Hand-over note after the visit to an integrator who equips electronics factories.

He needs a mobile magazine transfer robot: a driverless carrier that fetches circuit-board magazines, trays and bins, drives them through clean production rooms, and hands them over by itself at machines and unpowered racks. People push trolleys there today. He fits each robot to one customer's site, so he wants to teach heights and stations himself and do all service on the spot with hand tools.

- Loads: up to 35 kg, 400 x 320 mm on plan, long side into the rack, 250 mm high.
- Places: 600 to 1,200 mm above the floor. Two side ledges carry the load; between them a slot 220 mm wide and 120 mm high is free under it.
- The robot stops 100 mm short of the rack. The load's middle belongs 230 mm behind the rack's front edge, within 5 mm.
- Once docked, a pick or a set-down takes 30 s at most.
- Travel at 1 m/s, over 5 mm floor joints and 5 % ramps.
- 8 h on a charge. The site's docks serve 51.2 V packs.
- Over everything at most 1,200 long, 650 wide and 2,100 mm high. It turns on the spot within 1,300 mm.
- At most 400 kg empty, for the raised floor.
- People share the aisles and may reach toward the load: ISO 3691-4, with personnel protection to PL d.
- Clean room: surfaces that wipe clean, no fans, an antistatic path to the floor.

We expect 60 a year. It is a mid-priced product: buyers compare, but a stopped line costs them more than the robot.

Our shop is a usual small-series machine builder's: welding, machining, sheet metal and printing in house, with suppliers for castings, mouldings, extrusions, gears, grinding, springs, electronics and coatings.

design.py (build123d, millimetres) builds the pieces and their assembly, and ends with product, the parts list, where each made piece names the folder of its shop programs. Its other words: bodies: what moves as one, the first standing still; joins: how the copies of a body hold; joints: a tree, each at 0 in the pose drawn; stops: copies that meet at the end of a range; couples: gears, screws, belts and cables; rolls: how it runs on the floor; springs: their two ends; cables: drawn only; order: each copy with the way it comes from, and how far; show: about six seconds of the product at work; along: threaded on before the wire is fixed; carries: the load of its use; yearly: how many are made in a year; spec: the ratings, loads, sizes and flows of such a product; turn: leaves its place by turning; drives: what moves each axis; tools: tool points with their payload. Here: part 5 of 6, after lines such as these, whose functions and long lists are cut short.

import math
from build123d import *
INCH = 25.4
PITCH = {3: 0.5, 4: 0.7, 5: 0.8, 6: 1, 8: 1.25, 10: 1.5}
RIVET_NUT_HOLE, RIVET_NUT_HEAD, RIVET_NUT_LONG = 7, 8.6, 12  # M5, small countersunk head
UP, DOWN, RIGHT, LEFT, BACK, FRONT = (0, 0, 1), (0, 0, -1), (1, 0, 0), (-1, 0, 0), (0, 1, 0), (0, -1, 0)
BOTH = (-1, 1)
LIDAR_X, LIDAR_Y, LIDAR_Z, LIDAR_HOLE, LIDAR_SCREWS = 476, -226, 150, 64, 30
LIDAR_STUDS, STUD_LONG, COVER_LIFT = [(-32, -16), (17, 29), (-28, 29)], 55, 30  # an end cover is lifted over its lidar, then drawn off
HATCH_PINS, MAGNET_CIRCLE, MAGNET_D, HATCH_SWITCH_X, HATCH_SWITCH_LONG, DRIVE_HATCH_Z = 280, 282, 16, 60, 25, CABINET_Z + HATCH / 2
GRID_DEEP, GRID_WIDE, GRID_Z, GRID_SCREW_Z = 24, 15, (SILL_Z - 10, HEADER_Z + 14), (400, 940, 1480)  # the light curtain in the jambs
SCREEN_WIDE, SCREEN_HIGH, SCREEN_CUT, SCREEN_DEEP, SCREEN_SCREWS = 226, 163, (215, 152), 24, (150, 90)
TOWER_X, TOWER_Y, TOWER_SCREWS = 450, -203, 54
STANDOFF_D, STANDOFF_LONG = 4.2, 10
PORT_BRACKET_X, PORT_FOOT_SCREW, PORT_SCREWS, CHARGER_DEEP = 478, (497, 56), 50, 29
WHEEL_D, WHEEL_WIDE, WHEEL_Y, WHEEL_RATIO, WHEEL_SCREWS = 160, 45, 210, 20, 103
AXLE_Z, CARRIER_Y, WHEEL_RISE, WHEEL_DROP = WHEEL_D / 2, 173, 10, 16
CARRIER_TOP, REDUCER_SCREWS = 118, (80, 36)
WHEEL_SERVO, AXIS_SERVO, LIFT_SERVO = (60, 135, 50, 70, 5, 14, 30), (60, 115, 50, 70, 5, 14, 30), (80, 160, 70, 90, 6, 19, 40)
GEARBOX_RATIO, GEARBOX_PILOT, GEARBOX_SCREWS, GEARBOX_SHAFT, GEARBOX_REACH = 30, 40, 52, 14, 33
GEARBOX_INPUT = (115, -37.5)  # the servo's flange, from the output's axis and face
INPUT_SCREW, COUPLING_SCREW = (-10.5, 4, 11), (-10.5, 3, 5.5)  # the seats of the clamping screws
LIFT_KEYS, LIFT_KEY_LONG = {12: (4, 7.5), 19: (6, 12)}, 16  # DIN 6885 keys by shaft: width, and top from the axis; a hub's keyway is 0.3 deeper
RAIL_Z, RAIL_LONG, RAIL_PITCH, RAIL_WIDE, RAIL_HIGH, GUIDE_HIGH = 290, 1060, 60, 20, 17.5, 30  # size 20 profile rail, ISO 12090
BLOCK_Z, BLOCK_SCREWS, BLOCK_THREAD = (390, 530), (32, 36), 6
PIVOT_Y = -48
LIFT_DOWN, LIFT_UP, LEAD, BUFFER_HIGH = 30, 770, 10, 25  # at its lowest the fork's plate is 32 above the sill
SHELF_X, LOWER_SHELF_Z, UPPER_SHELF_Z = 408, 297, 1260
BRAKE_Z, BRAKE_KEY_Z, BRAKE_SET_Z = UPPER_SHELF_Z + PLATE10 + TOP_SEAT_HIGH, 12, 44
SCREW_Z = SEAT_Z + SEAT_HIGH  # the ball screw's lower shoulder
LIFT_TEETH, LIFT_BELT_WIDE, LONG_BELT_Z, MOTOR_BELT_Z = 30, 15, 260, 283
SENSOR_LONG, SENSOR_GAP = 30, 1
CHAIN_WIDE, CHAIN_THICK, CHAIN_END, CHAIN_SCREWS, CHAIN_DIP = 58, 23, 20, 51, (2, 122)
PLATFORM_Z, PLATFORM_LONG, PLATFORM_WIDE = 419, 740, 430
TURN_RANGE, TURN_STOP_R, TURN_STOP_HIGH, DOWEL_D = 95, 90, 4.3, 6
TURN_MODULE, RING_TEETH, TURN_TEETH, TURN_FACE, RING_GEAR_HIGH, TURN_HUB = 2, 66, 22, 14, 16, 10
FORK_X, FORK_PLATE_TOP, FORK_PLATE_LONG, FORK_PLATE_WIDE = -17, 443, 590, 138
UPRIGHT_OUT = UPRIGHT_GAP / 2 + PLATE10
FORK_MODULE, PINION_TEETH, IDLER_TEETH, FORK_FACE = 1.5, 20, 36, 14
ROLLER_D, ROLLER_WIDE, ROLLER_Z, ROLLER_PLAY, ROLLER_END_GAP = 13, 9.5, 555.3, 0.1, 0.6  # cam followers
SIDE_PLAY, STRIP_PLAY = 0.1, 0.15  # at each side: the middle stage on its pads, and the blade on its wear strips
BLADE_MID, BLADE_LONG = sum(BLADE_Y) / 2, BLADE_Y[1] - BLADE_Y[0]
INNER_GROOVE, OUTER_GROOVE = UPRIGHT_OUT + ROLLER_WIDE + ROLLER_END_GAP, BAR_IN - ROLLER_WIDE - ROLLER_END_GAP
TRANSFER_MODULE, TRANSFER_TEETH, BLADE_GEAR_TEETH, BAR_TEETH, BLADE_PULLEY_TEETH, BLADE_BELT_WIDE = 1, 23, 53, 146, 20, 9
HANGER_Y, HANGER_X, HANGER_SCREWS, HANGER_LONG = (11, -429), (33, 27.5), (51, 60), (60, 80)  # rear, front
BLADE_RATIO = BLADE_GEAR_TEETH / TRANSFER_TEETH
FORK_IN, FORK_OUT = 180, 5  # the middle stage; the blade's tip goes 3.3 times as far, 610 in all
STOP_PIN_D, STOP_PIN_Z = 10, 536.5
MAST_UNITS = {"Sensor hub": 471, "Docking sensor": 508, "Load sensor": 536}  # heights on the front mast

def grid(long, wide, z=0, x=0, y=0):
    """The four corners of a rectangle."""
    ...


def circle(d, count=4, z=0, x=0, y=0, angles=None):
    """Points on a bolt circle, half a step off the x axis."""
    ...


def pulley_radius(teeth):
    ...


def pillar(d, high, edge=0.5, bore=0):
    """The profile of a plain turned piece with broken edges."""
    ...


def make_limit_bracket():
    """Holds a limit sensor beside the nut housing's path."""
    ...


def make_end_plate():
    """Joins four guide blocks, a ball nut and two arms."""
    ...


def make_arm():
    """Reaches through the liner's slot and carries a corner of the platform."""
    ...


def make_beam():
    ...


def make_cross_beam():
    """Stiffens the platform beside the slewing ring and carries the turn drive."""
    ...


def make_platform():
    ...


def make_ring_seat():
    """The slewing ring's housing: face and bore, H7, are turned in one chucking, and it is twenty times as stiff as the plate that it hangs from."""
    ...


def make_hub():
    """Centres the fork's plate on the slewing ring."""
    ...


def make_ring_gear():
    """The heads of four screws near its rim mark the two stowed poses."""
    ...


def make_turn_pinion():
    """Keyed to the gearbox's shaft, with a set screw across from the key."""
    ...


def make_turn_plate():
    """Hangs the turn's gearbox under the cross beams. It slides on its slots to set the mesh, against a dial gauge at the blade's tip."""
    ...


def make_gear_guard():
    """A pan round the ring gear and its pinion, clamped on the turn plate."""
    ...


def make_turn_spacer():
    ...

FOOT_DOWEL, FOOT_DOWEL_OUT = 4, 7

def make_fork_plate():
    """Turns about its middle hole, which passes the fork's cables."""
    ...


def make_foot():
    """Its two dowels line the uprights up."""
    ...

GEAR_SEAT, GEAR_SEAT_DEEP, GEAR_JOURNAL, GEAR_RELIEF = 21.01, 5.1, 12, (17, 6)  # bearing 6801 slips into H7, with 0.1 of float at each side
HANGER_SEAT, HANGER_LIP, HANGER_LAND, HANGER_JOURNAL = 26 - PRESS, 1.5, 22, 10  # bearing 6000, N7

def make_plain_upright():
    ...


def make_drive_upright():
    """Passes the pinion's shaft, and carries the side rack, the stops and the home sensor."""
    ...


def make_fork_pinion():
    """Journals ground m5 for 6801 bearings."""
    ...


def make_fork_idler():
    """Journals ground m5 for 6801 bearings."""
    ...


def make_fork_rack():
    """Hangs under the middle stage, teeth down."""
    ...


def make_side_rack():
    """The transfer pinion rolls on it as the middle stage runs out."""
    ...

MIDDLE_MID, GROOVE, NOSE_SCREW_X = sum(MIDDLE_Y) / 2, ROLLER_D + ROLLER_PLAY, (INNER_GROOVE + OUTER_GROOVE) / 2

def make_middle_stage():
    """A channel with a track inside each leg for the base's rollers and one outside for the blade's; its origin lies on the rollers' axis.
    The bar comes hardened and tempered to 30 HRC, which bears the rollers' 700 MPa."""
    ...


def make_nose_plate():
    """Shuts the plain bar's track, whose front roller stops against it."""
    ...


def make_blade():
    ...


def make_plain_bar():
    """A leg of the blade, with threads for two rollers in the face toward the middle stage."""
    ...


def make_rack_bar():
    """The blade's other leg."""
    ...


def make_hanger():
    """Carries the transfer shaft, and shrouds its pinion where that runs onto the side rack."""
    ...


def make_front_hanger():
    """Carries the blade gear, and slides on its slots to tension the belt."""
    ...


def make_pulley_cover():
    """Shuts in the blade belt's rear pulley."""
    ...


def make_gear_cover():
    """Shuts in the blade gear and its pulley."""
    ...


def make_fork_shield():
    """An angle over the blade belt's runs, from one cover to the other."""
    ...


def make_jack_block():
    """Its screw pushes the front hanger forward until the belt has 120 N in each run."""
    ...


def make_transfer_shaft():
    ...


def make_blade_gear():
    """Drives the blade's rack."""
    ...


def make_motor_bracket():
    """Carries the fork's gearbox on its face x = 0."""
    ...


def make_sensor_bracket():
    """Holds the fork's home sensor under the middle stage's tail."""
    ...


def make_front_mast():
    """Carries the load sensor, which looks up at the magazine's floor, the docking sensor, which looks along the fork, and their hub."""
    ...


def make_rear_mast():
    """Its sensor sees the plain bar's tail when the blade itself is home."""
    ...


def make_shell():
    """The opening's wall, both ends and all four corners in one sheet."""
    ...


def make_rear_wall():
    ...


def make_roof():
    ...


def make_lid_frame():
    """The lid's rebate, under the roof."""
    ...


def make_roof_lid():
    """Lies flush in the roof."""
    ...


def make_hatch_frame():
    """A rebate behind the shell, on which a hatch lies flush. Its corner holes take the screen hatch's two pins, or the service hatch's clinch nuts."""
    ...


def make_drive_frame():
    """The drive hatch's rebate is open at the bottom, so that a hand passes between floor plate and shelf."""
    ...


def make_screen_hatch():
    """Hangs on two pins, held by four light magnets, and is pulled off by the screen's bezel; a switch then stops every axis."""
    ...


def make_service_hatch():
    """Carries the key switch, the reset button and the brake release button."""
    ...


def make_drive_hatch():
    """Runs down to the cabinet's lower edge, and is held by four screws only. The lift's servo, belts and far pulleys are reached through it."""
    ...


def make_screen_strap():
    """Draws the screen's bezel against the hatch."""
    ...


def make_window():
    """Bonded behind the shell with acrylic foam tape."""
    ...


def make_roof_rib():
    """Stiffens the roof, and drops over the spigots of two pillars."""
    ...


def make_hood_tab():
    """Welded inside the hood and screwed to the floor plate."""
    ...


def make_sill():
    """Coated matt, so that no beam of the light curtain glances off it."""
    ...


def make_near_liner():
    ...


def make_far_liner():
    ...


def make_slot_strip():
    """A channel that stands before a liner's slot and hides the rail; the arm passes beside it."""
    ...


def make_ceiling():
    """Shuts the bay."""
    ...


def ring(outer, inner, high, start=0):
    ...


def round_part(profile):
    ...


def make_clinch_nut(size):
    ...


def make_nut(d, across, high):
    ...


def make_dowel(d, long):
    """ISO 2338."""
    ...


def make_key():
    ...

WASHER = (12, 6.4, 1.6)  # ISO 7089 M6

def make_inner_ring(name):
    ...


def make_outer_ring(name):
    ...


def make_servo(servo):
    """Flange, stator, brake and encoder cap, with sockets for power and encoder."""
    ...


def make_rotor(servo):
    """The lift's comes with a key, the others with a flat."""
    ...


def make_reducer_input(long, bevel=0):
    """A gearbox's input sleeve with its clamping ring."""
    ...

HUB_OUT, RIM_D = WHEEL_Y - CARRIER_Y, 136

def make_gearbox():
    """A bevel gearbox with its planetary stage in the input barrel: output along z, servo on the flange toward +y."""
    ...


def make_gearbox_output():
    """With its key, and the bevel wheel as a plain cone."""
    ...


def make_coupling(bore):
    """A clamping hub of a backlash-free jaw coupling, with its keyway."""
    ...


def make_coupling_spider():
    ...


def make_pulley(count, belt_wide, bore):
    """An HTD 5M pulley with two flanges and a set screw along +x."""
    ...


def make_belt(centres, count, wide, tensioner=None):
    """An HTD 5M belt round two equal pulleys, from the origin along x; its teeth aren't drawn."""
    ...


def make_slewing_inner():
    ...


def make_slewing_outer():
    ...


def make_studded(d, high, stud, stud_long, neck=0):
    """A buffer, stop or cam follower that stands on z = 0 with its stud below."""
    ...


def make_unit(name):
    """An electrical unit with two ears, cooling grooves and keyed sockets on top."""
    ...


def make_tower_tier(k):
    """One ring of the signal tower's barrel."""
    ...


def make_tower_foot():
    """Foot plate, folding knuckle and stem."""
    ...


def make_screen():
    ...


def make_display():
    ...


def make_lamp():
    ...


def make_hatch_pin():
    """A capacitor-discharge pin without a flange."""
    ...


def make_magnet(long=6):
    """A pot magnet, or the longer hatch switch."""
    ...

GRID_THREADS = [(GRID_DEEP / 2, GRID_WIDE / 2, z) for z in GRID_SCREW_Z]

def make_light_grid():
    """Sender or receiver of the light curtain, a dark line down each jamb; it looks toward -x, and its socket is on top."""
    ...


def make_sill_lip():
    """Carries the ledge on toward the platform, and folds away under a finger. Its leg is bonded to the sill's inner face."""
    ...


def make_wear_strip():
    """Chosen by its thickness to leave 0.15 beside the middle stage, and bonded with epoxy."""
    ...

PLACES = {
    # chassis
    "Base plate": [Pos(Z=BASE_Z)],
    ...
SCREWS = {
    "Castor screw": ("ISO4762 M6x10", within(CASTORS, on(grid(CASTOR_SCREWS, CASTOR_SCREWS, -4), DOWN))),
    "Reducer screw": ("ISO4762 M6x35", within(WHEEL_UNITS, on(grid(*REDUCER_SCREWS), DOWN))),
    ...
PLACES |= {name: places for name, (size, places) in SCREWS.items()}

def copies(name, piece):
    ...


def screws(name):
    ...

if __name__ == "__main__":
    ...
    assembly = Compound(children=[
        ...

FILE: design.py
        *copies("Limit bracket", make_limit_bracket()),  # Limit bracket
        *copies("Sensor", round_part(pillar(8, SENSOR_LONG))),  # Sensor
        *copies("Sensor nut", make_nut(8, 13, 4)),  # Sensor nut
        *copies("Light grid", make_light_grid()),  # Light grid
        *copies("End plate", make_end_plate()),  # End plate
        *copies("Arm", make_arm()),  # Arm
        *copies("Beam", make_beam()),  # Beam
        *copies("Cross beam", make_cross_beam()),  # Cross beam
        *copies("Platform", make_platform()),  # Platform
        *copies("Turn stop", make_dowel(DOWEL_D, 10)),  # Turn stop
        *copies("Ring seat", make_ring_seat()),  # Ring seat
        *copies("Slewing outer ring", make_slewing_outer()),  # Slewing outer ring
        *copies("Slewing inner ring", make_slewing_inner()),  # Slewing inner ring
        *copies("Hub", make_hub()),  # Hub
        *copies("Ring gear", make_ring_gear()),  # Ring gear
        *copies("Turn pinion", make_turn_pinion()),  # Turn pinion
        *copies("Turn plate", make_turn_plate()),  # Turn plate
        *copies("Gear guard", make_gear_guard()),  # Gear guard
        *copies("Turn spacer", make_turn_spacer()),  # Turn spacer
        *copies("Gearbox", make_gearbox()),  # Gearbox
        *copies("Gearbox output", make_gearbox_output()),  # Gearbox output
        *copies("Gearbox input", make_reducer_input(GEARBOX_INPUT[0] - 7.5, 5)),  # Gearbox input
        *copies("Axis servo", make_servo(AXIS_SERVO)),  # Axis servo
        *copies("Axis rotor", make_rotor(AXIS_SERVO)),  # Axis rotor
        *copies("Fork plate", make_fork_plate()),  # Fork plate
        *copies("Turn pin", make_dowel(DOWEL_D, 16)),  # Turn pin
        *copies("Foot", make_foot()),  # Foot
        *copies("Foot pin", make_dowel(FOOT_DOWEL, 16)),  # Foot pin
        *copies("Drive upright", make_drive_upright()),  # Drive upright
        *copies("Plain upright", make_plain_upright()),  # Plain upright
        *copies("Fork pinion", make_fork_pinion()),  # Fork pinion
        *copies("Pinion key", make_key()),  # Pinion key
        *copies("Fork idler", make_fork_idler()),  # Fork idler
        *copies("Gear inner ring", make_inner_ring("6801")),  # Gear inner ring
        *copies("Gear outer ring", make_outer_ring("6801")),  # Gear outer ring
        *copies("Coupling", make_coupling(GEARBOX_SHAFT)),  # Coupling
        *copies("Coupling spider", make_coupling_spider()),  # Coupling spider
        *copies("Coupling hub", make_coupling(GEAR_JOURNAL)),  # Coupling hub
        *copies("Motor bracket", make_motor_bracket()),  # Motor bracket
        *copies("Base roller", make_studded(ROLLER_D, ROLLER_WIDE, 5, 7.5, 0.5)),  # Base roller
        *copies("Side guide", make_studded(10, INNER_GROOVE - UPRIGHT_OUT - SIDE_PLAY, 5, 7.5)),  # Side guide
        *copies("Side rack", make_side_rack()),  # Side rack
        *copies("Stop pin", make_studded(STOP_PIN_D, 25, 5, 8)),  # Stop pin
        *copies("Sensor bracket", make_sensor_bracket()),  # Sensor bracket
        *copies("Front mast", make_front_mast()),  # Front mast
        *copies("Rear mast", make_rear_mast()),  # Rear mast
        *copies("Sensor hub", make_unit("Sensor hub")),  # Sensor hub
        *copies("Docking sensor", make_unit("Docking sensor")),  # Docking sensor
        *copies("Load sensor", make_unit("Load sensor")),  # Load sensor
        *copies("Fork rack", make_fork_rack()),  # Fork rack
        *copies("Middle stage", make_middle_stage()),  # Middle stage
        *copies("Nose plate", make_nose_plate()),  # Nose plate
        *copies("Hanger", make_hanger()),  # Hanger
        *copies("Front hanger", make_front_hanger()),  # Front hanger
        *copies("Jack block", make_jack_block()),  # Jack block
        *copies("Hanger inner ring", make_inner_ring("6000")),  # Hanger inner ring
        *copies("Hanger outer ring", make_outer_ring("6000")),  # Hanger outer ring
        *copies("Bearing spacer", ring(25.9, HANGER_LAND, 7.5)),  # Bearing spacer
        *copies("Transfer shaft", make_transfer_shaft()),  # Transfer shaft
        *copies("Blade gear", make_blade_gear()),  # Blade gear
        *copies("Pulley spacer", ring(13, 10.1, 4)),  # Pulley spacer
        *copies("Gear washer", ring(*WASHER)),  # Gear washer
        *copies("Blade pulley", make_pulley(BLADE_PULLEY_TEETH, BLADE_BELT_WIDE, 10)),  # Blade pulley
        *copies("Blade belt", make_belt(HANGER_Y[0] - HANGER_Y[1], BLADE_PULLEY_TEETH, BLADE_BELT_WIDE)),  # Blade belt
        *copies("Pulley cover", make_pulley_cover()),  # Pulley cover
        *copies("Gear cover", make_gear_cover()),  # Gear cover
        *copies("Fork shield", make_fork_shield()),  # Fork shield
        *copies("Blade", make_blade()),  # Blade
        *copies("Rack bar", make_rack_bar()),  # Rack bar
        *copies("Plain bar", make_plain_bar()),  # Plain bar
        *copies("Blade roller", make_studded(ROLLER_D, ROLLER_WIDE, 5, 7.5, 0.5)),  # Blade roller
        *copies("Wear strip", make_wear_strip()),  # Wear strip
        *copies("Near liner", make_near_liner()),  # Near liner
        *copies("Far liner", make_far_liner()),  # Far liner
        *copies("Slot strip", make_slot_strip()),  # Slot strip
        *copies("Ceiling", make_ceiling()),  # Ceiling
        *copies("Ceiling nut", make_clinch_nut(4)),  # Ceiling nut
        *copies("Bay lamp", make_lamp()),  # Bay lamp
        *copies("Shell", make_shell()),  # Shell
        *copies("Rear wall", make_rear_wall()),  # Rear wall
        *copies("Roof", make_roof()),  # Roof
        *copies("Lid frame", make_lid_frame()),  # Lid frame
        *copies("Lid nut", make_clinch_nut(4)),  # Lid nut
        *copies("Roof lid", make_roof_lid()),  # Roof lid
        *copies("Roof rib", make_roof_rib()),  # Roof rib
        *copies("Hood tab", make_hood_tab()),  # Hood tab
        *copies("Sill", make_sill()),  # Sill
        *copies("Sill lip", make_sill_lip()),  # Sill lip
        *copies("Hatch frame", make_hatch_frame()),  # Hatch frame
        *copies("Drive frame", make_drive_frame()),  # Drive frame
        *copies("Hatch nut", make_clinch_nut(4)),  # Hatch nut
        *copies("Screen hatch", make_screen_hatch()),  # Screen hatch
        *copies("Service hatch", make_service_hatch()),  # Service hatch
        *copies("Drive hatch", make_drive_hatch()),  # Drive hatch
        *copies("Hatch pin", make_hatch_pin()),  # Hatch pin
        *copies("Hatch magnet", make_magnet()),  # Hatch magnet
        *copies("Hatch switch", make_magnet(HATCH_SWITCH_LONG)),  # Hatch switch
        *copies("Window", make_window()),  # Window
        *copies("Screen", make_screen()),  # Screen
        *copies("Display", make_display()),  # Display
        *copies("Screen strap", make_screen_strap()),  # Screen strap
        *copies("Tower foot", make_tower_foot()),  # Tower foot
        *copies("Tower base", make_tower_tier(0)),  # Tower base
        *copies("Green tier", make_tower_tier(1)),  # Green tier
        *copies("Yellow tier", make_tower_tier(2)),  # Yellow tier
        *copies("Red tier", make_tower_tier(3)),  # Red tier
        *copies("Tower cap", make_tower_tier(4)),  # Tower cap
        *screws("Castor screw"),  # Castor screw
        *screws("Reducer screw"),  # Reducer screw
        *screws("Wheel servo screw"),  # Wheel servo screw
        *screws("Wheel screw"),  # Wheel screw
        *screws("Battery clamp screw"),  # Battery clamp screw
        *screws("Base unit screw"),  # Base unit screw
        *screws("Panel unit screw"),  # Panel unit screw
        *screws("Plate screw"),  # Plate screw
        *screws("Board screw"),  # Board screw
        *screws("Port unit screw"),  # Port unit screw
        *screws("Port bracket screw"),  # Port bracket screw
        *screws("Lidar screw"),  # Lidar screw
        *screws("Side cover screw"),  # Side cover screw
        *screws("Bumper screw"),  # Bumper screw
        *screws("Deck screw"),  # Deck screw
        *screws("Riser screw"),  # Riser screw
        *screws("Rail screw"),  # Rail screw
        *screws("Nut screw"),  # Nut screw
        *screws("Seat screw"),  # Seat screw
        *screws("Top seat screw"),  # Top seat screw
        *screws("Brake screw"),  # Brake screw
        *screws("Brake hub screw"),  # Brake hub screw
        *screws("Lift pulley screw"),  # Lift pulley screw
        *screws("Motor pulley screw"),  # Motor pulley screw
        *screws("Lift servo screw"),  # Lift servo screw
        *screws("Motor plate screw"),  # Motor plate screw
        *screws("Tensioner screw"),  # Tensioner screw
        *screws("Belt cover screw"),  # Belt cover screw
        *screws("Cable cover screw"),  # Cable cover screw
        *screws("Limit bracket screw"),  # Limit bracket screw
        *screws("Arm screw"),  # Arm screw
        *screws("Cable bracket screw"),  # Cable bracket screw
        *screws("Shield screw"),  # Shield screw
        *screws("Chain screw"),  # Chain screw
        *screws("Trough screw"),  # Trough screw
        *screws("Grid screw"),  # Grid screw
        *screws("Block screw"),  # Block screw
        *screws("Housing screw"),  # Housing screw
        *screws("Platform screw"),  # Platform screw
        *screws("Corner screw"),  # Corner screw
        *screws("Ring seat screw"),  # Ring seat screw
        *screws("Outer ring screw"),  # Outer ring screw
        *screws("Home mark screw"),  # Home mark screw
        *screws("Inner ring screw"),  # Inner ring screw
        *screws("Gearbox screw"),  # Gearbox screw
        *screws("Axis servo screw"),  # Axis servo screw
        *screws("Input screw"),  # Input screw
        *screws("Coupling screw"),  # Coupling screw
        *screws("Turn pinion screw"),  # Turn pinion screw
        *screws("Turn plate screw"),  # Turn plate screw
        *screws("Upright screw"),  # Upright screw
        *screws("Foot screw"),  # Foot screw
        *screws("Motor bracket screw"),  # Motor bracket screw
        *screws("Side rack screw"),  # Side rack screw
        *screws("Sensor bracket screw"),  # Sensor bracket screw
        *screws("Mast screw"),  # Mast screw
        *screws("Mast unit screw"),  # Mast unit screw
        *screws("Rack screw"),  # Rack screw
        *screws("Hanger screw"),  # Hanger screw
        *screws("Jack block screw"),  # Jack block screw
        *screws("Jack screw"),  # Jack screw
        *screws("Blade pulley screw"),  # Blade pulley screw
        *screws("Gear screw"),  # Gear screw
        *screws("Cover screw"),  # Cover screw
        *screws("Nose screw"),  # Nose screw
        *screws("Track stop screw"),  # Track stop screw
        *screws("Blade screw"),  # Blade screw
        *screws("Liner screw"),  # Liner screw
        *screws("Ceiling screw"),  # Ceiling screw
        *screws("Attic unit screw"),  # Attic unit screw
        *screws("Lamp screw"),  # Lamp screw
        *screws("Screen screw"),  # Screen screw
        *screws("Tower screw"),  # Tower screw
        *screws("Tab screw"),  # Tab screw
        *screws("Sill screw"),  # Sill screw
        *screws("Hatch screw"),  # Hatch screw
        *screws("Lid screw"),  # Lid screw
    ])


# ---------------------------------------------------------------- the product
def each(*names):
    """The copies' names; a name without a number stands for all of its copies, and "Rail 1 2" for those two."""
    found = []
    for name in names:
        piece = name.rstrip(" 0123456789")
        numbers = name[len(piece):].split() or range(1, len(PLACES[piece]) + 1)
        found += [f"{piece}-{k}" for k in numbers]
    return found


def nth(name, k, parts):
    """The k-th of so many equal shares of a piece's copies, counted from 1."""
    count = len(PLACES[name]) // parts
    return name + "".join(f" {n}" for n in range((k - 1) * count + 1, k * count + 1))


def place_of(copy):
    name, k = copy.rsplit("-", 1)
    return PLACES[name][int(k) - 1]


def xyz(vector):
    return [round(v, 4) for v in vector]


def way_of(copy):
    return xyz(place_of(copy).z_axis.direction)


def made(material, finish, *names):
    return {name: {"folder": name.lower().replace(" ", "_"), "material": material, "finish": finish} for name in names}


def bought(sold_as, finish, grams=None, material=None, threads=None):
    return {key: value for key, value in dict(bought=sold_as, finish=finish, grams=grams, material=material, threads=threads).items() if value}


def thread(d, start, end, male=False, pitch=None):
    return {"male": male, "d": d, "pitch": pitch or PITCH[d], "from": xyz(start), "to": xyz(end)}


def tapped(d, points, deep, way=UP):
    return [thread(d, p, Vector(p) - Vector(way) * deep) for p in points]


def across_slit(d, heads):
    return tapped(d, [(x, -0.5, z) for x, y, z in heads], 2 * d, BACK)


def stud(d, long, pitch=None):
    return [thread(d, (0, 0, 0), (0, 0, -long), True, pitch)]


def joined(how, firsts, seconds):
    """Joins the copies pair by pair; the shorter list is shared out evenly."""
    a, b = each(firsts), each(seconds)
    count = max(len(a), len(b))
    return [[a[k * len(a) // count], b[k * len(b) // count], how] for k in range(count)]


def put(*names, way=UP, travel=200):
    return {"put": [c for n in names for c in ([n] if n[0] == "@" else each(n))], "from": xyz(way), "travel": travel}


def led(*names, path):
    return {"put": put(*names)["put"], "path": path}


def along_axes(*names, travel=60, sign=1):
    """Steps for copies that each come in along their own z axis."""
    ways = {}
    for copy in each(*names):
        ways.setdefault(tuple(sign * v + 0.0 for v in way_of(copy)), []).append(copy)
    return [{"put": copies, "from": list(way), "travel": travel} for way, copies in ways.items()]


def group(name, *steps):
    return {"group": name, "steps": [step for s in steps for step in (s if isinstance(s, list) else [s])]}


def hinge(name, base, moves, copy, **more):
    return {"name": name, "type": "hinge", "on": base, "moves": moves, "at": xyz(place_of(copy).position), "axis": way_of(copy), **more}


def slide(name, base, moves, point, axis, span, **more):
    return {"name": name, "type": "slide", "on": base, "moves": moves, "at": xyz(point), "axis": axis, "range": span, **more}


STEEL, SHEET_STEEL, ALUMINIUM, GEAR_STEEL, TOUGH_STEEL = "mild steel S235", "steel DC01", "aluminium 6061-T6", "steel C45", "alloy steel 42CrMo4"
WHITE, BLACK, GREY, BRIGHT = "#e6e6e6 paint", "black paint", "dark grey paint", "anodised aluminium"
WHEEL_MOTOR = "AC servo motor 48 V 400 W 3000 rpm 1.27 N m, with 24 V spring brake and two-channel safety encoder, PL d"
AXIS_MOTOR = "AC servo motor 48 V 200 W 3000 rpm 0.64 N m, with 24 V spring brake and multi-turn absolute encoder"
LIFT_MOTOR_NAME = "AC servo motor 48 V 750 W 3000 rpm 2.39 N m, with 24 V spring brake and multi-turn absolute encoder"
HUB_GEAR, ANGLE_GEAR = "planetary wheel hub reducer 20:1 with sealed bearings", "bevel gearbox size 60 with a planetary input stage, 30:1, 6 arc minutes"
BALL_SCREW, GUIDE, SLEWING = "ball screw 20 x 10 with flanged nut and wipers, ends machined", "linear guide size 20 x 1060 with two blocks", "crossed-roller slewing bearing RU124, sealed"
WHEEL, CASTOR, TOWER = "antistatic polyurethane drive wheel 160 x 45", "swivel castor 75 with top plate and a crowned tread of 95 Shore A, for 200 kg", "LED signal tower 24 V 3 W, three colours, folding foot"
STOP, KEY_SWITCH, RESET, RELEASE = (f"22 mm {kind}, two contacts 24 V 3 A" for kind in ("emergency stop button", "key switch", "reset button", "spring-return hold-to-run brake release button"))
SCREW_BRAKE, COUPLING = "spring-applied brake 3 N m, 24 V 7 W, with hollow-shaft encoder", "backlash-free jaw coupling size 14, 12.5 N m, clamping hubs 14 and 12, both keyed"
SCREEN, CHARGER, ECCENTRIC = "touch screen 7 inch 24 V 6 W", "charging contact block 60 V 30 A", "eccentric belt tensioner 36 x 18 on a sealed bearing"

SIDES, HATCH_NAMES = {1: "left", 2: "right"}, {1: "Screen hatch", 2: "Service hatch"}
BLADE_IN, BLADE_OUT = FORK_IN * BLADE_RATIO, FORK_OUT * BLADE_RATIO

pieces = {
    **made(STEEL, GREY, "Base plate", "Bulkhead", "Web", "Castor bracket", "Lug"),
    **made(SHEET_STEEL, GREY, "Battery tray"),
    **made(STEEL, WHITE, "Deck", "Riser"),
    **made(STEEL, BLACK, "Floor plate", "Post", "Long tube", "Cross tube", "Rail pad", "Roof pillar", "Lower shelf", "Motor shelf", "Upper shelf", "Cable bracket", "Platform", "Arm"),
    **made(STEEL, "zinc steel", "Port bracket", "Battery clamp", "Limit bracket", "Motor plate", "Bearing cap", "Turn plate", "Motor bracket", "Sensor bracket", "Nose plate",
           "Lidar bracket", "Front mast", "Rear mast"),
    **made(SHEET_STEEL, "zinc steel", "Screen strap", "Cable shield"),
    **made("galvanised steel DX51D", "zinc steel", "Electrical plate", "Chain trough"),
    **made(SHEET_STEEL, WHITE, "Side cover", "End wall", "End cap", "Shell", "Rear wall", "Roof", "Roof rib", "Hood tab", "Hatch frame", "Screen hatch", "Service hatch", "Drive hatch",
           "Drive frame", "Lid frame", "Roof lid", "Sill", "Ceiling"),
    **made("aluminium 5052-H32", WHITE, "Near liner", "Far liner"),
    **made(SHEET_STEEL, BLACK, "Slot strip", "Belt cover", "Belt guard", "Cable cover", "Gear guard"),
    **made("acrylic", "#55f53c plastic", "Corner lens"),
    **made("acrylic", "black plastic", "Port window"),
    **made("acrylic", "smoked clear", "Window"),
    **made(ALUMINIUM, BRIGHT, "Wheel carrier", "Nut housing", "Beam", "Cross beam", "Hub", "Turn spacer", "Foot", "Drive upright", "Plain upright", "Blade", "Plain bar", "Hanger",
           "Front hanger", "Jack block"),
    **made(ALUMINIUM, "black anodised aluminium", "End plate"),
    **made(STEEL, "nickel", "Fork plate"),
    **made(GEAR_STEEL, "nickel", "Rack bar"),
    **made(TOUGH_STEEL, "nickel", "Middle stage"),
    **made(TOUGH_STEEL, "blackened steel", "Transfer shaft"),
    **made(GEAR_STEEL, "blackened steel", "Guide post", "Fixed seat", "Floating seat", "Ring gear", "Turn pinion", "Fork pinion", "Fork idler", "Fork rack", "Side rack", "Blade gear"),
    **made("spring steel", "blackened steel", "Wheel spring"),
    **made("FR4", "green plastic", "Interface board"),
    **made(GEAR_STEEL, "blackened steel", "Ring seat"),
    **made("PETG", "#9c9c9c plastic", "Pulley cover", "Gear cover"),
    **made(SHEET_STEEL, "zinc steel", "Fork shield"),
    "Wheel servo": bought(WHEEL_MOTOR, BLACK, 1400),
    "Wheel rotor": bought(WHEEL_MOTOR, "steel", 450),
    "Axis servo": bought(AXIS_MOTOR, BLACK, 1050),
    "Axis rotor": bought(AXIS_MOTOR, "steel", 350),
    "Lift servo": bought(LIFT_MOTOR_NAME, BLACK, 2700),
    "Lift rotor": bought(LIFT_MOTOR_NAME, "steel", 900),
    "Hub reducer": bought(HUB_GEAR, "steel", 1400, threads=tapped(6, grid(*REDUCER_SCREWS, INCH), HUB_OUT - 1 - INCH, DOWN)),
    "Hub input": bought(HUB_GEAR, "steel", 180, threads=across_slit(4, [INPUT_SCREW])),
    "Hub output": bought(HUB_GEAR, "steel", 1200, threads=tapped(6, circle(WHEEL_SCREWS, 6, HUB_OUT + 10), 10)),
    "Rim": bought(WHEEL, "aluminium", 480),
    "Tyre": bought(WHEEL, "black rubber", 300, "TPU"),
    "Gearbox": bought(ANGLE_GEAR, "aluminium", 1900, threads=tapped(5, circle(GEARBOX_SCREWS), 10)
                      + tapped(5, [(x, GEARBOX_INPUT[0], y + GEARBOX_INPUT[1]) for x, y, _ in circle(AXIS_SERVO[3])], 12, BACK)),
    "Gearbox input": bought(ANGLE_GEAR, "steel", 310, threads=across_slit(4, [INPUT_SCREW])),
    "Gearbox output": bought(ANGLE_GEAR, "steel", 120),
    **{name: bought(COUPLING, "aluminium", 20, threads=across_slit(3, [COUPLING_SCREW])) for name in ("Coupling", "Coupling hub")},
    "Coupling spider": bought(COUPLING, "red plastic", 4, "TPU"),
    "Castor plate": bought(CASTOR, "zinc steel", 350),
    "Castor fork": bought(CASTOR, "zinc steel", 280),
    "Castor wheel": bought(CASTOR, "black plastic", 220),
    "Bush": bought("sintered bronze bush 14 x 18 x 22", "bronze", 16, "sintered bronze"),
    "Rail": bought(GUIDE, "blackened steel", 2350),
    "Guide block": bought(GUIDE, "blackened steel", 300, threads=tapped(5, grid(*BLOCK_SCREWS[::-1], GUIDE_HIGH), BLOCK_THREAD)),
    "Ball screw": bought(BALL_SCREW, "steel", 2150, threads=[thread(15, (0, 0, -22), (0, 0, LOWER_SHELF_Z - SCREW_Z), True, 1)]),
    "Ball nut": bought(BALL_SCREW, "steel", 350),
    "Screw brake": bought(SCREW_BRAKE, "blackened steel", 560),
    "Brake hub": bought(SCREW_BRAKE, "steel", 110, threads=tapped(4, [(-10, 0, BRAKE_SET_Z)], 4, LEFT)),
    **{name: bought("parallel key DIN 6885 A 4 x 4 x 16", "steel", 2, GEAR_STEEL) for name in ("Screw key", "Pinion key")},
    "Seat shim": bought("shim ring 4 x 8, in thicknesses 0.01 apart", "steel", 0.15, "stainless steel 304"),
    "Lock nut": bought("bearing lock nut M15 x 1", "blackened steel", 20, threads=[thread(15, (0, 0, 0), (0, 0, 8), pitch=1)]),
    **{f"Thrust {side} ring": bought("angular-contact ball bearing 7202, sealed", "steel") for side in ("inner", "outer")},
    **{f"{use} {side} ring": {"bought": f"BEARING {size}"} for use, size in (("Top", 6002), ("Gear", 6801), ("Hanger", 6000)) for side in ("inner", "outer")},
    "Slewing inner ring": bought(SLEWING, "steel", 1050),
    "Slewing outer ring": bought(SLEWING, "steel", 1560),
    **{name: bought(f"timing pulley HTD 5M, {LIFT_TEETH} teeth, bore {bore} with keyway", "aluminium", material=ALUMINIUM,
                    threads=[thread(5, (LIFT_KEYS[bore][1] + 0.3, 0, 0), (pulley_radius(LIFT_TEETH), 0, 0))]) for name, bore in (("Screw pulley", 12), ("Motor pulley", LIFT_SERVO[5]))},
    "Blade pulley": bought(f"timing pulley HTD 5M, {BLADE_PULLEY_TEETH} teeth, bore 10", "aluminium", material=ALUMINIUM, threads=[thread(5, (5, 0, 0), (pulley_radius(BLADE_PULLEY_TEETH), 0, 0))]),
    "Motor belt": bought("toothed belt HTD 5M-370, 15 wide", "black rubber", 22, "rubber CR"),
    "Long belt": bought("toothed belt HTD 5M-1900, 15 wide", "black rubber", 110, "rubber CR"),
    **{f"Tensioner {part}": bought(ECCENTRIC, "steel", 60) for part in ("hub", "roller")},
    "Blade belt": bought("toothed belt HTD 5M-980, 9 wide", "black rubber", 42, "rubber CR"),
    **{name: bought("cam follower 13 x 9 with a short M5 stud and hexagon socket, C0 2.7 kN", "steel", 10, threads=stud(5, 7.5)) for name in ("Base roller", "Blade roller")},
    "Side guide": bought("acetal slide pad 10 x 10 with M5 stud, in heights 0.1 apart", "white plastic", 2, threads=stud(5, 7.5)),
    "Wear strip": bought("guide strip 6 x 2.5 of fine-weave phenolic laminate with graphite, in thicknesses 0.05 apart", "black plastic", 2, "phenolic laminate"),
    "Turn stop": {"bought": f"ISO2338 {DOWEL_D}x10"},
    "Turn pin": {"bought": f"ISO2338 {DOWEL_D}x16"},
    "Foot pin": {"bought": f"ISO2338 {FOOT_DOWEL}x16"},
    "Chain end": bought("energy chain 15 x 44 inside, R60, 1040 long: end link with strain relief", "black plastic", 20,
                        threads=tapped(4, [(s * CHAIN_SCREWS / 2, -CHAIN_THICK / 2, CHAIN_END / 2) for s in BOTH], 10, FRONT)),
    "Buffer": bought("rubber buffer 15 x 25 with M5 stud", "black rubber", 9, threads=stud(5, 12)),
    "Stop pin": bought("polyurethane-sleeved stop pin 10 x 25, M5", "black plastic", 10, threads=stud(5, 8)),
    "Sensor": bought("inductive proximity sensor M8 x 1 x 30, 24 V, 2 mm on all metals", "nickel", 12, threads=[thread(8, (0, 0, 0), (0, 0, SENSOR_LONG), True, 1)]),
    "Sensor nut": {"bought": "ISO4035 M8x1"},
    "Battery": bought("lithium iron phosphate battery 51.2 V 50 Ah, with protection board, thermistor, shunt and fuel gauge on CAN, fused charging port and remote isolator", "dark grey paint", 25000),
    "Navigation computer": bought("navigation computer 24 V 35 W, with CAN, passively cooled", "aluminium", 1300),
    "Servo drive": bought("servo drive 48 V 20 A, 60 A peak, with separate 24 V logic supply, two-channel safe torque off, brake output and brake release input", "black plastic", 520),
    "Safety controller": bought("safety controller 24 V 5 W, two channels, PL d, with speed monitor for two encoders and field switching", "yellow plastic", 500),
    "Safety module": bought("safety input and output module 24 V 4 W, two channels, PL d, with speed monitor, brake outputs and IO-Link Safety port", "yellow plastic", 420),
    "Release unit": bought("brake release supply 24 V 1 A, with its own NiMH cell and charger, and a force-guided relay with mirror contact", "dark grey paint", 260),
    "Light grid": bought("safety light curtain type 4, 24 V 3 W, 15 x 24, resolution 14, with floating blanking: sender or receiver", "black plastic", 480,
                         threads=tapped(4, GRID_THREADS, GRID_WIDE, BACK)),
    "Sill lip": bought("self-adhesive soft lip profile 22 x 18, 50 Shore A, cut to length", "#e0e0e0 rubber", 85, "rubber EPDM"),
    "Hatch switch": bought("non-contact safety switch 16 with collar, 24 V, two channels", "yellow plastic", 15),
    "Sensor hub": bought("IO-Link Safety sensor hub 24 V 1 W, PL d, with two safe inputs and two plain ports", "black plastic", 60),
    "Docking sensor": bought("laser distance sensor 24 V 1 W", "black plastic", 50),
    "Load sensor": bought("diffuse photoelectric sensor 24 V 0.5 W", "black plastic", 30),
    "Converter": bought("DC-DC converter 48 V to 24 V 10 A", "aluminium", 550),
    "Radio switch": bought("Ethernet switch with radio 24 V 6 W", "dark grey paint", 350),
    "Contactor": bought("DC contactor 80 V 100 A with precharge and mirror contact, coil 24 V 4 W", "black plastic", 400),
    "Main fuse": bought("fuse holder with 30 A time-lag and 10 A fuses, 80 V", "black plastic", 120),
    "Inertial unit": bought("inertial unit 24 V 0.5 W", "red paint", 45),
    "Speaker": bought("voice speaker 24 V 5 W", "black plastic", 150),
    "Floor camera": bought("floor code camera 24 V 3 W", "black plastic", 160),
    "Module controller": bought("motion controller with inputs and outputs 24 V 8 W", "light grey plastic", 450),
    "Depth camera": bought("depth camera 24 V 3 W", "aluminium", 90, threads=tapped(4, [(s * PORT_SCREWS / 2, 0, 0) for s in BOTH], 8, DOWN)),
    "Charging block": bought(CHARGER, "black plastic", 130, threads=tapped(4, [(s * PORT_SCREWS / 2, 0, 0) for s in BOTH], 8, DOWN)),
    **{name: bought(CHARGER, "copper", 26) for name in ("Plus contact", "Minus contact")},
    "Lidar": bought("safety laser scanner type 3, PL d, 270 degrees, 24 V 4 W, with switched field sets, two safe outputs and Ethernet", "black plastic", 170,
                    threads=tapped(3, [(0, s * LIDAR_SCREWS / 2, 0) for s in BOTH], 7, DOWN)),
    "Lidar stud": {"bought": f"ROD M5x{STUD_LONG}"},
    **{name: {"bought": "ISO4032 M5"} for name in ("Stud nut", "Levelling nut", "Lidar nut")},
    "Bumper rail": bought("aluminium carrier rail 20 x 5 for a safety edge, formed and drilled", "black anodised aluminium", 62, "aluminium 6063-T6"),
    "Bumper": bought("clip-in safety edge 20 x 10, sealed, with its lead", "black rubber", 150, "rubber EPDM"),
    "Light strip": bought("flexible LED strip 24 V 2 W", "white plastic", 5),
    "Bay lamp": bought("LED machine lamp 24 V 12 W", "white plastic", 650),
    "Aerial": bought("2.4 and 5 GHz whip aerial with bulkhead foot", "black plastic", 22, threads=stud(6, 10)),
    "Aerial nut": {"bought": "ISO4035 M6"},
    **{name: bought(kind, "light grey plastic", 30, threads=stud(22, 16, 1)) for name, kind in (("Stop body", STOP), ("Key switch", KEY_SWITCH), ("Reset button", RESET), ("Release button", RELEASE))},
    "Button nut": bought("panel nut M22 x 1", "black plastic", 4, threads=[thread(22, (0, 0, 0), (0, 0, 6), pitch=1)]),
    "Stop head": bought(STOP, "#d62020 plastic", 10),
    "Key barrel": bought(KEY_SWITCH, "chrome", 8),
    "Reset cap": bought(RESET, "blue plastic", 1),
    "Release cap": bought(RELEASE, "black plastic", 1),
    "Screen": bought(SCREEN, "black plastic", 720, threads=tapped(4, grid(*SCREEN_SCREWS, -SCREEN_DEEP), 8, DOWN)),
    "Display": bought(SCREEN, "#808080 plastic", 50),
    "Tower foot": bought(TOWER, "#dcdcdc plastic", 130, threads=tapped(4, grid(TOWER_SCREWS, TOWER_SCREWS), 5, DOWN)),
    **{name: bought(TOWER, f"{colour} plastic", 30) for name, colour in (("Tower base", "#dcdcdc"), ("Green tier", "#70fa38"), ("Yellow tier", "#fafa08"), ("Red tier", "#f5401c"), ("Tower cap", "#dcdcdc"))},
    **{name: bought("rubber grommet for a 50 hole", "black rubber", 8, "rubber EPDM") for name in ("Deck grommet", "Floor grommet")},
    "Floor plug": bought("blind rubber grommet for a 60 hole", "black rubber", 16, "rubber EPDM"),
    "Duct trim": bought("edge trim for 4 to 5 mm plate", "black rubber", 9, "rubber EPDM"),
    **{name: bought(f"split cable grip for {count} cables", "black rubber", 7, "rubber EPDM") for name, count in (("Loop grip", 6), ("Motor grip", 2))},
    "Deck nut": {"bought": "CLINCH M6"},
    **{name: {"bought": "CLINCH M4"} for name in ("Panel nut", "Ceiling nut", "Hatch nut", "Lid nut")},
    "Board standoff": {"bought": f"STANDOFF M3x{STANDOFF_LONG}"},
    "Rivet nut": bought("blind rivet nut M5, small countersunk head", "zinc steel", 2, STEEL, [thread(5, (0, 0, -5), (0, 0, -RIVET_NUT_LONG))]) | {"set": True},
    "Post bolt": {"bought": "ISO4017 M8x20"},
    "Pulley spacer": bought("spacer sleeve 13 x 10.1 x 4", "zinc steel", 2),
    "Bearing spacer": bought("spacer ring 25.9 x 22 x 7.5", "steel", 9),
    "Gear washer": {"bought": "ISO7089 M6"},
    "Hatch pin": bought("flangeless weld pin 5 x 8", "steel", 1, STEEL),
    "Hatch magnet": bought("ferrite pot magnet 16 with collar, 15 N on 1.5 mm sheet", "nickel", 8),
    **{name: {"bought": size} for name, (size, places) in SCREWS.items()},
}

bodies = {
    "frame": each("Base plate"),
    **{f"{side} carrier": each(*(nth(n, k, 2) for n in ("Wheel carrier", "Bush", "Wheel servo", "Hub reducer", "Reducer screw", "Wheel servo screw"))) for k, side in SIDES.items()},
    **{f"{side} wheel": each(*(nth(n, k, 2) for n in ("Hub output", "Rim", "Tyre", "Wheel screw"))) for k, side in SIDES.items()},
    **{f"{side} rotor": each(f"Wheel rotor {k}", f"Hub input {k}", f"Input screw {k}") for k, side in SIDES.items()},
    **{f"castor fork {k}": each(f"Castor fork {k}") for k in range(1, 5)},
    **{f"castor wheel {k}": each(f"Castor wheel {k}") for k in range(1, 5)},
    "near screw": each("Ball screw 1", "Thrust inner ring 1 2", "Top inner ring 1", "Lock nut 1", "Screw pulley 1", "Lift pulley screw 1", "Screw key 1 4", "Brake hub 1", "Brake hub screw 1"),
    "far screw": each("Ball screw 2", "Thrust inner ring 3 4", "Top inner ring 2", "Lock nut 2", "Screw pulley 2 3", "Lift pulley screw 2 3", "Screw key 2 3 5", "Brake hub 2", "Brake hub screw 2"),
    "lift rotor": each("Lift rotor", "Motor pulley", "Motor pulley screw"),
    "tensioner": each("Tensioner roller"),
    "carriage": each("Platform", "Loop grip 2", "Gear guard", "End plate", "Guide block", "Ball nut", "Nut housing", "Nut screw", "Arm", "Arm screw", "Cable bracket", "Cable bracket screw", "Block screw", "Housing screw", "Beam",
                     "Cross beam", "Platform screw", "Corner screw", "Slewing outer ring", "Outer ring screw", "Turn plate", "Turn spacer", "Turn plate screw", "Gearbox 1", "Axis servo 1",
                     nth("Gearbox screw", 1, 2), nth("Axis servo screw", 1, 2), "Sensor 3 6", "Sensor nut 5 9", "Turn stop", "Ring seat", "Ring seat screw", "Chain end 2", "Chain screw 3 4", "Cable shield", "Shield screw"),
    "turn pinion": each("Turn pinion", "Turn pinion screw", "Gearbox output 1"),
    "turn rotor": each("Axis rotor 1", "Gearbox input 1", "Input screw 3"),
    "turntable": each("Fork plate", "Slewing inner ring", "Hub", "Ring gear", "Inner ring screw", "Foot", "Drive upright", "Plain upright", "Upright screw", "Foot screw", "Gear outer ring",
                      "Motor bracket", "Motor bracket screw", "Gearbox 2", "Axis servo 2", nth("Gearbox screw", 2, 2), nth("Axis servo screw", 2, 2), "Base roller", "Side rack", "Side rack screw",
                      "Stop pin", "Sensor bracket", "Sensor bracket screw", "Sensor 4 5", "Sensor nut 6 7 8", "Home mark screw", "Turn pin", "Foot pin", "Side guide",
                      "Front mast", "Rear mast", "Mast screw", *MAST_UNITS, "Mast unit screw"),
    "fork pinion": each("Fork pinion", "Pinion key", "Gear inner ring 1 2", "Coupling", "Coupling spider", "Coupling hub", "Coupling screw", "Gearbox output 2"),
    "fork rotor": each("Axis rotor 2", "Gearbox input 2", "Input screw 4"),
    "fork idler": each("Fork idler", "Gear inner ring 3 4"),
    "middle stage": each("Middle stage", "Fork rack", "Rack screw", "Nose plate", "Nose screw", "Track stop screw", "Hanger", "Front hanger", "Hanger screw", "Hanger outer ring", "Bearing spacer",
                         "Blade belt", "Jack block", "Jack block screw", "Jack screw", "Pulley cover", "Gear cover", "Fork shield", "Cover screw"),
    "transfer shaft": each("Transfer shaft", "Hanger inner ring 1 2", "Pulley spacer", "Blade pulley 1", "Blade pulley screw 1"),
    "blade gear": each("Blade gear", "Hanger inner ring 3 4", "Gear washer", "Gear screw", "Blade pulley 2", "Blade pulley screw 2"),
    "blade": each("Blade", "Rack bar", "Plain bar", "Blade screw", "Blade roller", "Wear strip"),
}

joins = [
    # MIG fillet welds on the frames; spot welds on tray, tabs and hatch frames; TIG seams, ground flush, on the hood and the end covers; capacitor-discharge pins
    # Every screw of the wheel units, the lift, the turntable and the fork is set with medium thread-locker.
    *(j for name in ("Bulkhead", "Web", "Castor bracket", "Lug", "Battery tray") for j in joined("weld", name, "Base plate")),
    *joined("weld", "Castor bracket 2 4", "Bulkhead 2 4"), *joined("weld", "Castor bracket 1 3", "Bulkhead 4 2"),
    *joined("weld", "Riser", "Deck"), *joined("weld", "End cap", "End wall"),
    *joined("weld", "Web", "Bulkhead 1 3"), *joined("weld", "Web", "Bulkhead 3 1"),
    *joined("weld", "Post", "Floor plate"), *joined("weld", "Long tube 1 2", "Floor plate"), *joined("weld", "Rail pad", "Post"),
    *(j for tubes in ("Long tube 1 2", "Long tube 3 4") for posts in ("Post 1 2", "Post 4 3") for j in joined("weld", tubes, posts)),
    *(j for name in ("Cross tube", "Upper shelf") for j in joined("weld", name, "Post")), *joined("weld", "Lower shelf", "Post 1 2"), *joined("weld", "Motor shelf", "Post 3 4"),
    *joined("weld", "Roof pillar 1 3 2 4", "Long tube 3 4"),
    *(j for name in ("Rear wall", "Roof", "Hood tab 3 4", "Hatch frame", "Drive frame") for j in joined("weld", name, "Shell")),
    *joined("weld", "Roof rib", "Roof"), *joined("weld", "Lid frame", "Roof"), *joined("weld", "Roof", "Rear wall"), *joined("weld", "Hood tab 1 2", "Rear wall"),
    *joined("weld", "Hatch pin", "Screen hatch"), *joined("magnet", "Hatch magnet", "Screen hatch"),
    *joined("glue", "Hatch magnet", "Hatch frame 1"), *joined("glue", "Hatch switch", "Hatch frame 1"),
    *joined("press", "Hatch nut 1 2 3 4", "Hatch frame 2"), *joined("press", "Hatch nut 5 6 7 8", "Drive frame"), *joined("press", "Lid nut", "Lid frame"),
    *joined("press", "Deck nut", "Bulkhead 3 4 1 2"), *joined("press", "Panel nut", "Electrical plate"), *joined("press", "Board standoff", "Electrical plate"), *joined("press", "Ceiling nut", "Ceiling"),
    *joined("stake", "Rivet nut 1 3 5 7 2 4 6 8 9 11 13 15 10 12 14 16", "Long tube"),
    *joined("press", "Loop grip 1", "Upper shelf 1"), *joined("press", "Motor grip", "Upper shelf 2"), *joined("press", "Loop grip 2", "Platform"),
    *joined("glue", "Corner lens", "End wall"), *joined("glue", "Light strip", "Corner lens"), *joined("glue", "Port window", "End wall 1"), *joined("glue", "Window", "Shell"),
    *joined("snap", "Bumper", "Bumper rail"), *joined("glue", "Sill lip", "Sill"),
    *joined("press", "Bush", "Wheel carrier"), *joined("press", "Top inner ring", "Ball screw"),
    *joined("press", "Gear inner ring 1 2", "Fork pinion"), *joined("press", "Gear inner ring 3 4", "Fork idler"),
    *joined("press", "Turn stop", "Platform"), *joined("press", "Turn pin", "Fork plate"), *joined("press", "Foot pin", "Foot"),
    *joined("glue", "Wear strip 1", "Rack bar"), *joined("glue", "Wear strip 2", "Plain bar"),
    *joined("press", "Hanger outer ring 1 2", "Hanger"), *joined("press", "Hanger outer ring 3 4", "Front hanger"),
    *joined("press", "Hanger inner ring 1 2", "Transfer shaft"), *joined("press", "Hanger inner ring 3 4", "Blade gear"),
    *joined("clamp", "Hub input", "Wheel rotor"), *joined("clamp", "Gearbox input", "Axis rotor"),
    *joined("clamp", "Coupling hub", "Fork pinion"), *joined("clamp", "Coupling", "Gearbox output 2"),
]

joints = [
    *(slide(f"{side} suspension", "frame", f"{side} carrier", place_of(f"Wheel carrier-{k}").position, UP, [-WHEEL_DROP, WHEEL_RISE], holds_by="load") for k, side in SIDES.items()),
    *(hinge(f"{side} wheel", f"{side} carrier", f"{side} wheel", f"Tyre-{k}") for k, side in SIDES.items()),
    *(hinge(f"{side} rotor", f"{side} carrier", f"{side} rotor", f"Wheel rotor-{k}") for k, side in SIDES.items()),
    *(hinge(f"castor swivel {k}", "frame", f"castor fork {k}", f"Castor fork-{k}") for k in range(1, 5)),
    *(hinge(f"castor wheel {k}", f"castor fork {k}", f"castor wheel {k}", f"Castor wheel-{k}") for k in range(1, 5)),
    slide("lift", "frame", "carriage", (0, PIVOT_Y, PLATFORM_Z), UP, [-LIFT_DOWN, LIFT_UP]),
    hinge("near screw", "frame", "near screw", "Ball screw-1"),
    hinge("far screw", "frame", "far screw", "Ball screw-2"),
    hinge("lift rotor", "frame", "lift rotor", "Lift rotor-1"),
    hinge("tensioner", "frame", "tensioner", "Tensioner roller-1"),
    # The turn is free only with the fork in and the lift at any height; it works between -90 and 90, and pins stop it 5 further on.
    hinge("turn", "carriage", "turntable", "Hub-1", range=[-TURN_RANGE, TURN_RANGE], after={"fork": -FORK_IN}),
    hinge("turn pinion", "carriage", "turn pinion", "Turn pinion-1"),
    hinge("turn rotor", "carriage", "turn rotor", "Axis rotor-1"),
    slide("fork", "turntable", "middle stage", (FORK_X, MIDDLE_MID, ROLLER_Z), FRONT, [-FORK_IN, FORK_OUT]),
    hinge("fork idler", "turntable", "fork idler", "Fork idler-1"),
    hinge("fork pinion", "turntable", "fork pinion", "Fork pinion-1"),
    hinge("fork rotor", "turntable", "fork rotor", "Axis rotor-2"),
    hinge("transfer shaft", "middle stage", "transfer shaft", "Transfer shaft-1"),
    hinge("blade gear", "middle stage", "blade gear", "Blade gear-1"),
    slide("blade", "middle stage", "blade", (FORK_X, BLADE_MID, ROLLER_Z), FRONT, [-BLADE_IN, BLADE_OUT]),
]

stops = [
    *({"joint": f"{side} suspension", "at": -WHEEL_DROP, "between": [f"Wheel carrier-{k}", "Base plate-1"]} for k, side in SIDES.items()),
    *({"joint": f"{side} suspension", "at": WHEEL_RISE, "between": [f"Bush-{4 * k}", f"Guide post-{2 * k}"]} for k, side in SIDES.items()),
    {"joint": "lift", "at": -LIFT_DOWN, "between": ["End plate-1", "Buffer-1"]},
    {"joint": "lift", "at": LIFT_UP, "between": ["Nut housing-1", "Buffer-5"]},
    {"joint": "turn", "at": TURN_RANGE, "between": ["Turn pin-1", "Turn stop-1"]},
    {"joint": "turn", "at": -TURN_RANGE, "between": ["Turn pin-1", "Turn stop-2"]},
    {"joint": "fork", "at": FORK_OUT, "between": ["Hanger-1", "Stop pin-1"]},
    {"joint": "fork", "at": -FORK_IN, "between": ["Hanger-1", "Stop pin-2"]},
    {"joint": "blade", "at": BLADE_OUT, "between": ["Blade roller-3", "Nose plate-1"]},
    {"joint": "blade", "at": -BLADE_IN, "between": ["Blade roller-2", "Track stop screw-1"]},
]

couples = [
    *({"follows": f"{side} rotor", "drive": f"{side} wheel", "ratio": -WHEEL_RATIO, "between": [f"Hub input-{k}", f"Hub output-{k}"], "unit": True} for k, side in SIDES.items()),
    {"follows": "far screw", "drive": "lift", "ratio": -360 / LEAD, "between": ["Ball screw-2", "Ball nut-2"], "unit": True},
    {"follows": "near screw", "drive": "far screw", "between": ["Screw pulley-1", "Screw pulley-2"], "belt": "Long belt-1"},
    {"follows": "lift rotor", "drive": "far screw", "between": ["Motor pulley-1", "Screw pulley-3"], "belt": "Motor belt-1"},
    # The belt isn't crossed: the tensioner runs on its back, and so turns the other way.
    {"follows": "tensioner", "drive": "far screw", "between": ["Tensioner roller-1", "Screw pulley-2"], "belt": "Long belt-1", "crossed": True},
    {"follows": "turn pinion", "drive": "turn", "ratio": -RING_TEETH / TURN_TEETH, "between": ["Turn pinion-1", "Ring gear-1"]},
    {"follows": "turn rotor", "drive": "turn pinion", "ratio": GEARBOX_RATIO, "between": ["Gearbox input-1", "Gearbox output-1"], "unit": True},
    {"follows": "fork idler", "drive": "fork", "ratio": 360 / (math.pi * FORK_MODULE * IDLER_TEETH), "between": ["Fork idler-1", "Fork rack-1"]},
    {"follows": "fork pinion", "drive": "fork idler", "ratio": -IDLER_TEETH / PINION_TEETH, "between": ["Fork pinion-1", "Fork idler-1"]},
    {"follows": "fork rotor", "drive": "fork pinion", "ratio": GEARBOX_RATIO, "between": ["Gearbox input-2", "Gearbox output-2"], "unit": True},
    {"follows": "transfer shaft", "drive": "fork", "ratio": -360 / (math.pi * TRANSFER_MODULE * TRANSFER_TEETH), "between": ["Transfer shaft-1", "Side rack-1"]},
    {"follows": "blade gear", "drive": "transfer shaft", "between": ["Blade pulley-2", "Blade pulley-1"], "belt": "Blade belt-1"},
    {"follows": "blade", "drive": "blade gear", "ratio": -math.pi * TRANSFER_MODULE * BLADE_GEAR_TEETH / 360, "between": ["Rack bar-1", "Blade gear-1"]},
]

# Ratings at the joints: the servo's rated torque, or three times that, through the gearing and its losses. Speeds are the controller's limits.
# The turn's peak is what its gearbox bears. The fork's drive is limited in current to what its blade belt bears: 115 N at the blade, 140 N at most.
# Each ball screw has a brake of its own, after the belts and keys: one alone holds 3 N m against the laden carriage's 1.6.
# The bay has no door: the fork's gears and pulleys are covered, and the light curtain stops lift, turn and fork when a hand enters the opening at any height.
# The lift runs at full speed only with the fork stowed, the curtain clear and the platform's beam 120 above the sill or more; otherwise it is held to 20 mm/s, and stops within 2.
drives = [
    *({"joint": f"{side} wheel", "by": [f"Wheel servo-{k}", f"Wheel rotor-{k}"], "rated": 23, "peak": 68, "speed": 860, "brake": True} for k, side in SIDES.items()),
    {"joint": "lift", "by": ["Lift servo-1", "Lift rotor-1"], "rated": 1270, "peak": 3800, "speed": 200, "brake": True},
    {"joint": "turn", "by": ["Axis servo-1", "Axis rotor-1"], "rated": 50, "peak": 120, "speed": 90, "brake": True},
    {"joint": "fork", "by": ["Axis servo-2", "Axis rotor-2"], "rated": 450, "peak": 550, "speed": 61, "brake": True},
]


def wheel_unit(k):
    """Carrier, bushes, reducer and servo are built up on the bench; the wheel goes on from the side."""
    out, share = (0, 3 - 2 * k, 0), lambda name: nth(name, k, 2)
    return [group(f"wheel unit {k}", put(share("Wheel carrier")), put(f"Bush {4 * k - 2} {4 * k}", travel=40), put(f"Bush {4 * k - 3} {4 * k - 1}", way=DOWN, travel=40),
                  put(share("Hub reducer"), share("Hub input"), share("Hub output"), way=out, travel=60), along_axes(share("Reducer screw")),
                  put(share("Wheel servo"), share("Wheel rotor"), way=-Vector(out), travel=60), along_axes(share("Wheel servo screw"), travel=140), along_axes(f"Input screw {k}")),
            put(f"@wheel unit {k}", travel=260), put(share("Rim"), share("Tyre"), way=out, travel=90), *along_axes(share("Wheel screw"))]


def button(k):
    """The k-th panel button goes in from outside and gets its nut."""
    parts = each(*{8: ("Key switch", "Key barrel"), 9: ("Reset button", "Reset cap"), 10: ("Release button", "Release cap")}.get(k, (f"Stop body {k}", f"Stop head {k}")))
    return [{"put": parts, "from": way_of(parts[0]), "travel": 50}, *along_axes(f"Button nut {k}", travel=32)]


def port(k):
    s, share = 3 - 2 * k, lambda name: nth(name, k, 2)
    unit = ("Depth camera",) if k == 1 else ("Charging block", "Plus contact", "Minus contact")
    return [group(f"port {k}", put(share("Port bracket")), put(*unit, way=(s, 0, 0), travel=40), along_axes(share("Port unit screw"))), put(f"@port {k}"), *along_axes(share("Port bracket screw"), travel=100)]


def lidar(k):
    """A lidar is levelled on its three studs, and stays there when the cover comes off."""
    share = lambda name: nth(name, k, 2)
    return [put(share("Lidar stud"), travel=20), put(share("Stud nut"), travel=60), put(share("Levelling nut"), travel=30),
            group(f"lidar {k}", put(share("Lidar bracket")), put(share("Lidar"), travel=20), along_axes(share("Lidar screw"))), put(f"@lidar {k}", travel=30), put(share("Lidar nut"), travel=80)]


def end_cover(k):
    """The cover is dressed on the bench, slides in under the cabinet, and is let down over its lidar."""
    s, share = 3 - 2 * k, lambda name: nth(name, k, 2)
    lenses = [put(f"{name} {2 * k - 1 + n}", way=(-s, s * (2 * n - 1), 0), travel=70) for name in ("Corner lens", "Light strip") for n in (0, 1)]
    return [group(f"end cover {k}", put(share("End wall")), put(share("End cap"), travel=60), lenses, [put("Port window", way=LEFT, travel=160)] * (k == 1),
                  button(2 * k - 1), button(2 * k), along_axes(share("Aerial")), along_axes(share("Aerial nut"))),
            led(f"@end cover {k}", path=[[0, 0, COVER_LIFT], [s * 200, 0, 0]]), put(share("Bumper rail"), way=(s, 0, 0)), *along_axes(share("Bumper screw")), put(share("Bumper"), way=(s, 0, 0))]


def end_frame(k):
    """Two posts with their shelves and pads are welded up flat, and the pads are milled before the frame meets the floor plate."""
    s, share = 3 - 2 * k, lambda name: nth(name, k, 2)
    return [group(f"end frame {k}", put("Lower shelf" if k == 1 else "Motor shelf"), put(f"Post {2 * k - 1}", way=(0, -s, 0), travel=40), put(f"Post {2 * k}", way=(0, s, 0), travel=40),
                  put(share("Upper shelf"), share("Cross tube"), way=(s, 0, 0), travel=120), put(share("Rail pad"), way=(-s, 0, 0), travel=60)),
            put(f"@end frame {k}", way=(s, 0, 0), travel=150)]


def screw_unit(k):
    """A ball screw with its nut and fixed bearing comes in sideways under the top tube, and is let down onto its shims and set parallel to the rails."""
    s, share = 3 - 2 * k, lambda name: nth(name, k, 2)
    rings = [put(f"Thrust inner ring {n}", f"Thrust outer ring {n}", way=DOWN, travel=100) for n in (2 * k - 1, 2 * k)]
    return [group(f"screw unit {k}", put(share("Ball screw"), share("Ball nut")), put(share("Nut housing"), travel=960), along_axes(share("Nut screw"), travel=150),
                  put(share("Bearing cap"), way=DOWN, travel=100), rings, put(share("Lock nut"), way=DOWN, travel=100), put(share("Fixed seat"), way=DOWN, travel=100)),
            put(share("Seat shim"), travel=20), led(f"@screw unit {k}", path=[[0, 0, 65], [-s * 150, 0, 0], [0, -500, 0]]), *along_axes(share("Seat screw"), travel=40),
            put(share("Top inner ring"), share("Top outer ring"), travel=110), put(share("Floating seat"), travel=110), *along_axes(share("Top seat screw")),
            put(f"Screw key {k + 3}", way=(s, 0, 0), travel=100), put(share("Screw brake"), share("Brake hub"), travel=70), *along_axes(share("Brake screw"), share("Brake hub screw"))]


def end_plate(k):
    s, share = 3 - 2 * k, lambda name: nth(name, k, 2)
    bracket = [put("Cable bracket", "Cable shield", way=RIGHT, travel=60), put("Chain end 2", way=BACK, travel=30), *along_axes("Chain screw 3 4", travel=30),
               *along_axes("Cable bracket screw", "Shield screw", travel=100)] * (k == 1)
    return [group(f"end plate {k}", put(share("End plate")), put(share("Arm"), way=(-s, 0, 0), travel=30), along_axes(share("Arm screw")), bracket),
            led(f"@end plate {k}", path=[[-s * 100, 0, 0], [0, -600, 0]]), led(share("Block screw"), share("Housing screw"), path=[[-s * 200, 0, 0], [0, -600, 0]])]


def bearing(use, n, way, travel=45):
    return put(f"{use} inner ring {n}", f"{use} outer ring {n}", way=way, travel=travel)


def hanger(k, name, *steps):
    """The first bearing is pressed in against the lip, and a tube backs its inner ring as the shaft goes in; the second is pushed home on both of its rings at once."""
    return [group(f"hanger {k}", put(name), bearing("Hanger", 2 * k - 1, LEFT), *steps, put(f"Blade pulley {k}", way=LEFT, travel=40), along_axes(f"Blade pulley screw {k}", travel=30)),
            put(f"@hanger {k}", way=LEFT, travel=60), led(nth("Hanger screw", k, 2), path=[[0, 0, -65], [-200, 0, 0]])]


def fork_gear(k, name, travel):
    """A gear gets both bearings under the press, with the anvil on its shaft's other end; the whole then slips into the drive upright."""
    return [group(f"fork gear {k}", put(name), bearing("Gear", 2 * k - 1, LEFT), bearing("Gear", 2 * k, RIGHT)), put(f"@fork gear {k}", way=RIGHT, travel=travel)]


def gearmotor(k):
    """The servo goes onto its gearbox."""
    return [{"put": each(f"Axis servo {k}", f"Axis rotor {k}"), "from": xyz(-Vector(way_of(f"Axis servo-{k}"))), "travel": 40}, *along_axes(nth("Axis servo screw", k, 2), travel=120),
            *along_axes(f"Input screw {k + 2}")]


def liner(k, name, *steps):
    """A liner gets its half of the light curtain on the bench."""
    return [group(f"liner {k}", put(name), *steps, put(f"Light grid {k}", way=FRONT, travel=30), along_axes(nth("Grid screw", k, 2))),
            led(f"@liner {k}", path=[[130 * (2 * k - 3), 0, 0], [0, -600, 0]])]


def hatch(k, *steps):
    return [group(f"hatch {k}", put(HATCH_NAMES[k]), *steps), put(f"@hatch {k}", way=RIGHT if k == 1 else LEFT, travel=60)]


def belt(name):
    """An endless belt is laid over its pulleys' flanges while its motor plate, tensioner or hanger is slack."""
    return {"put": each(name), "in_place": "wound"}
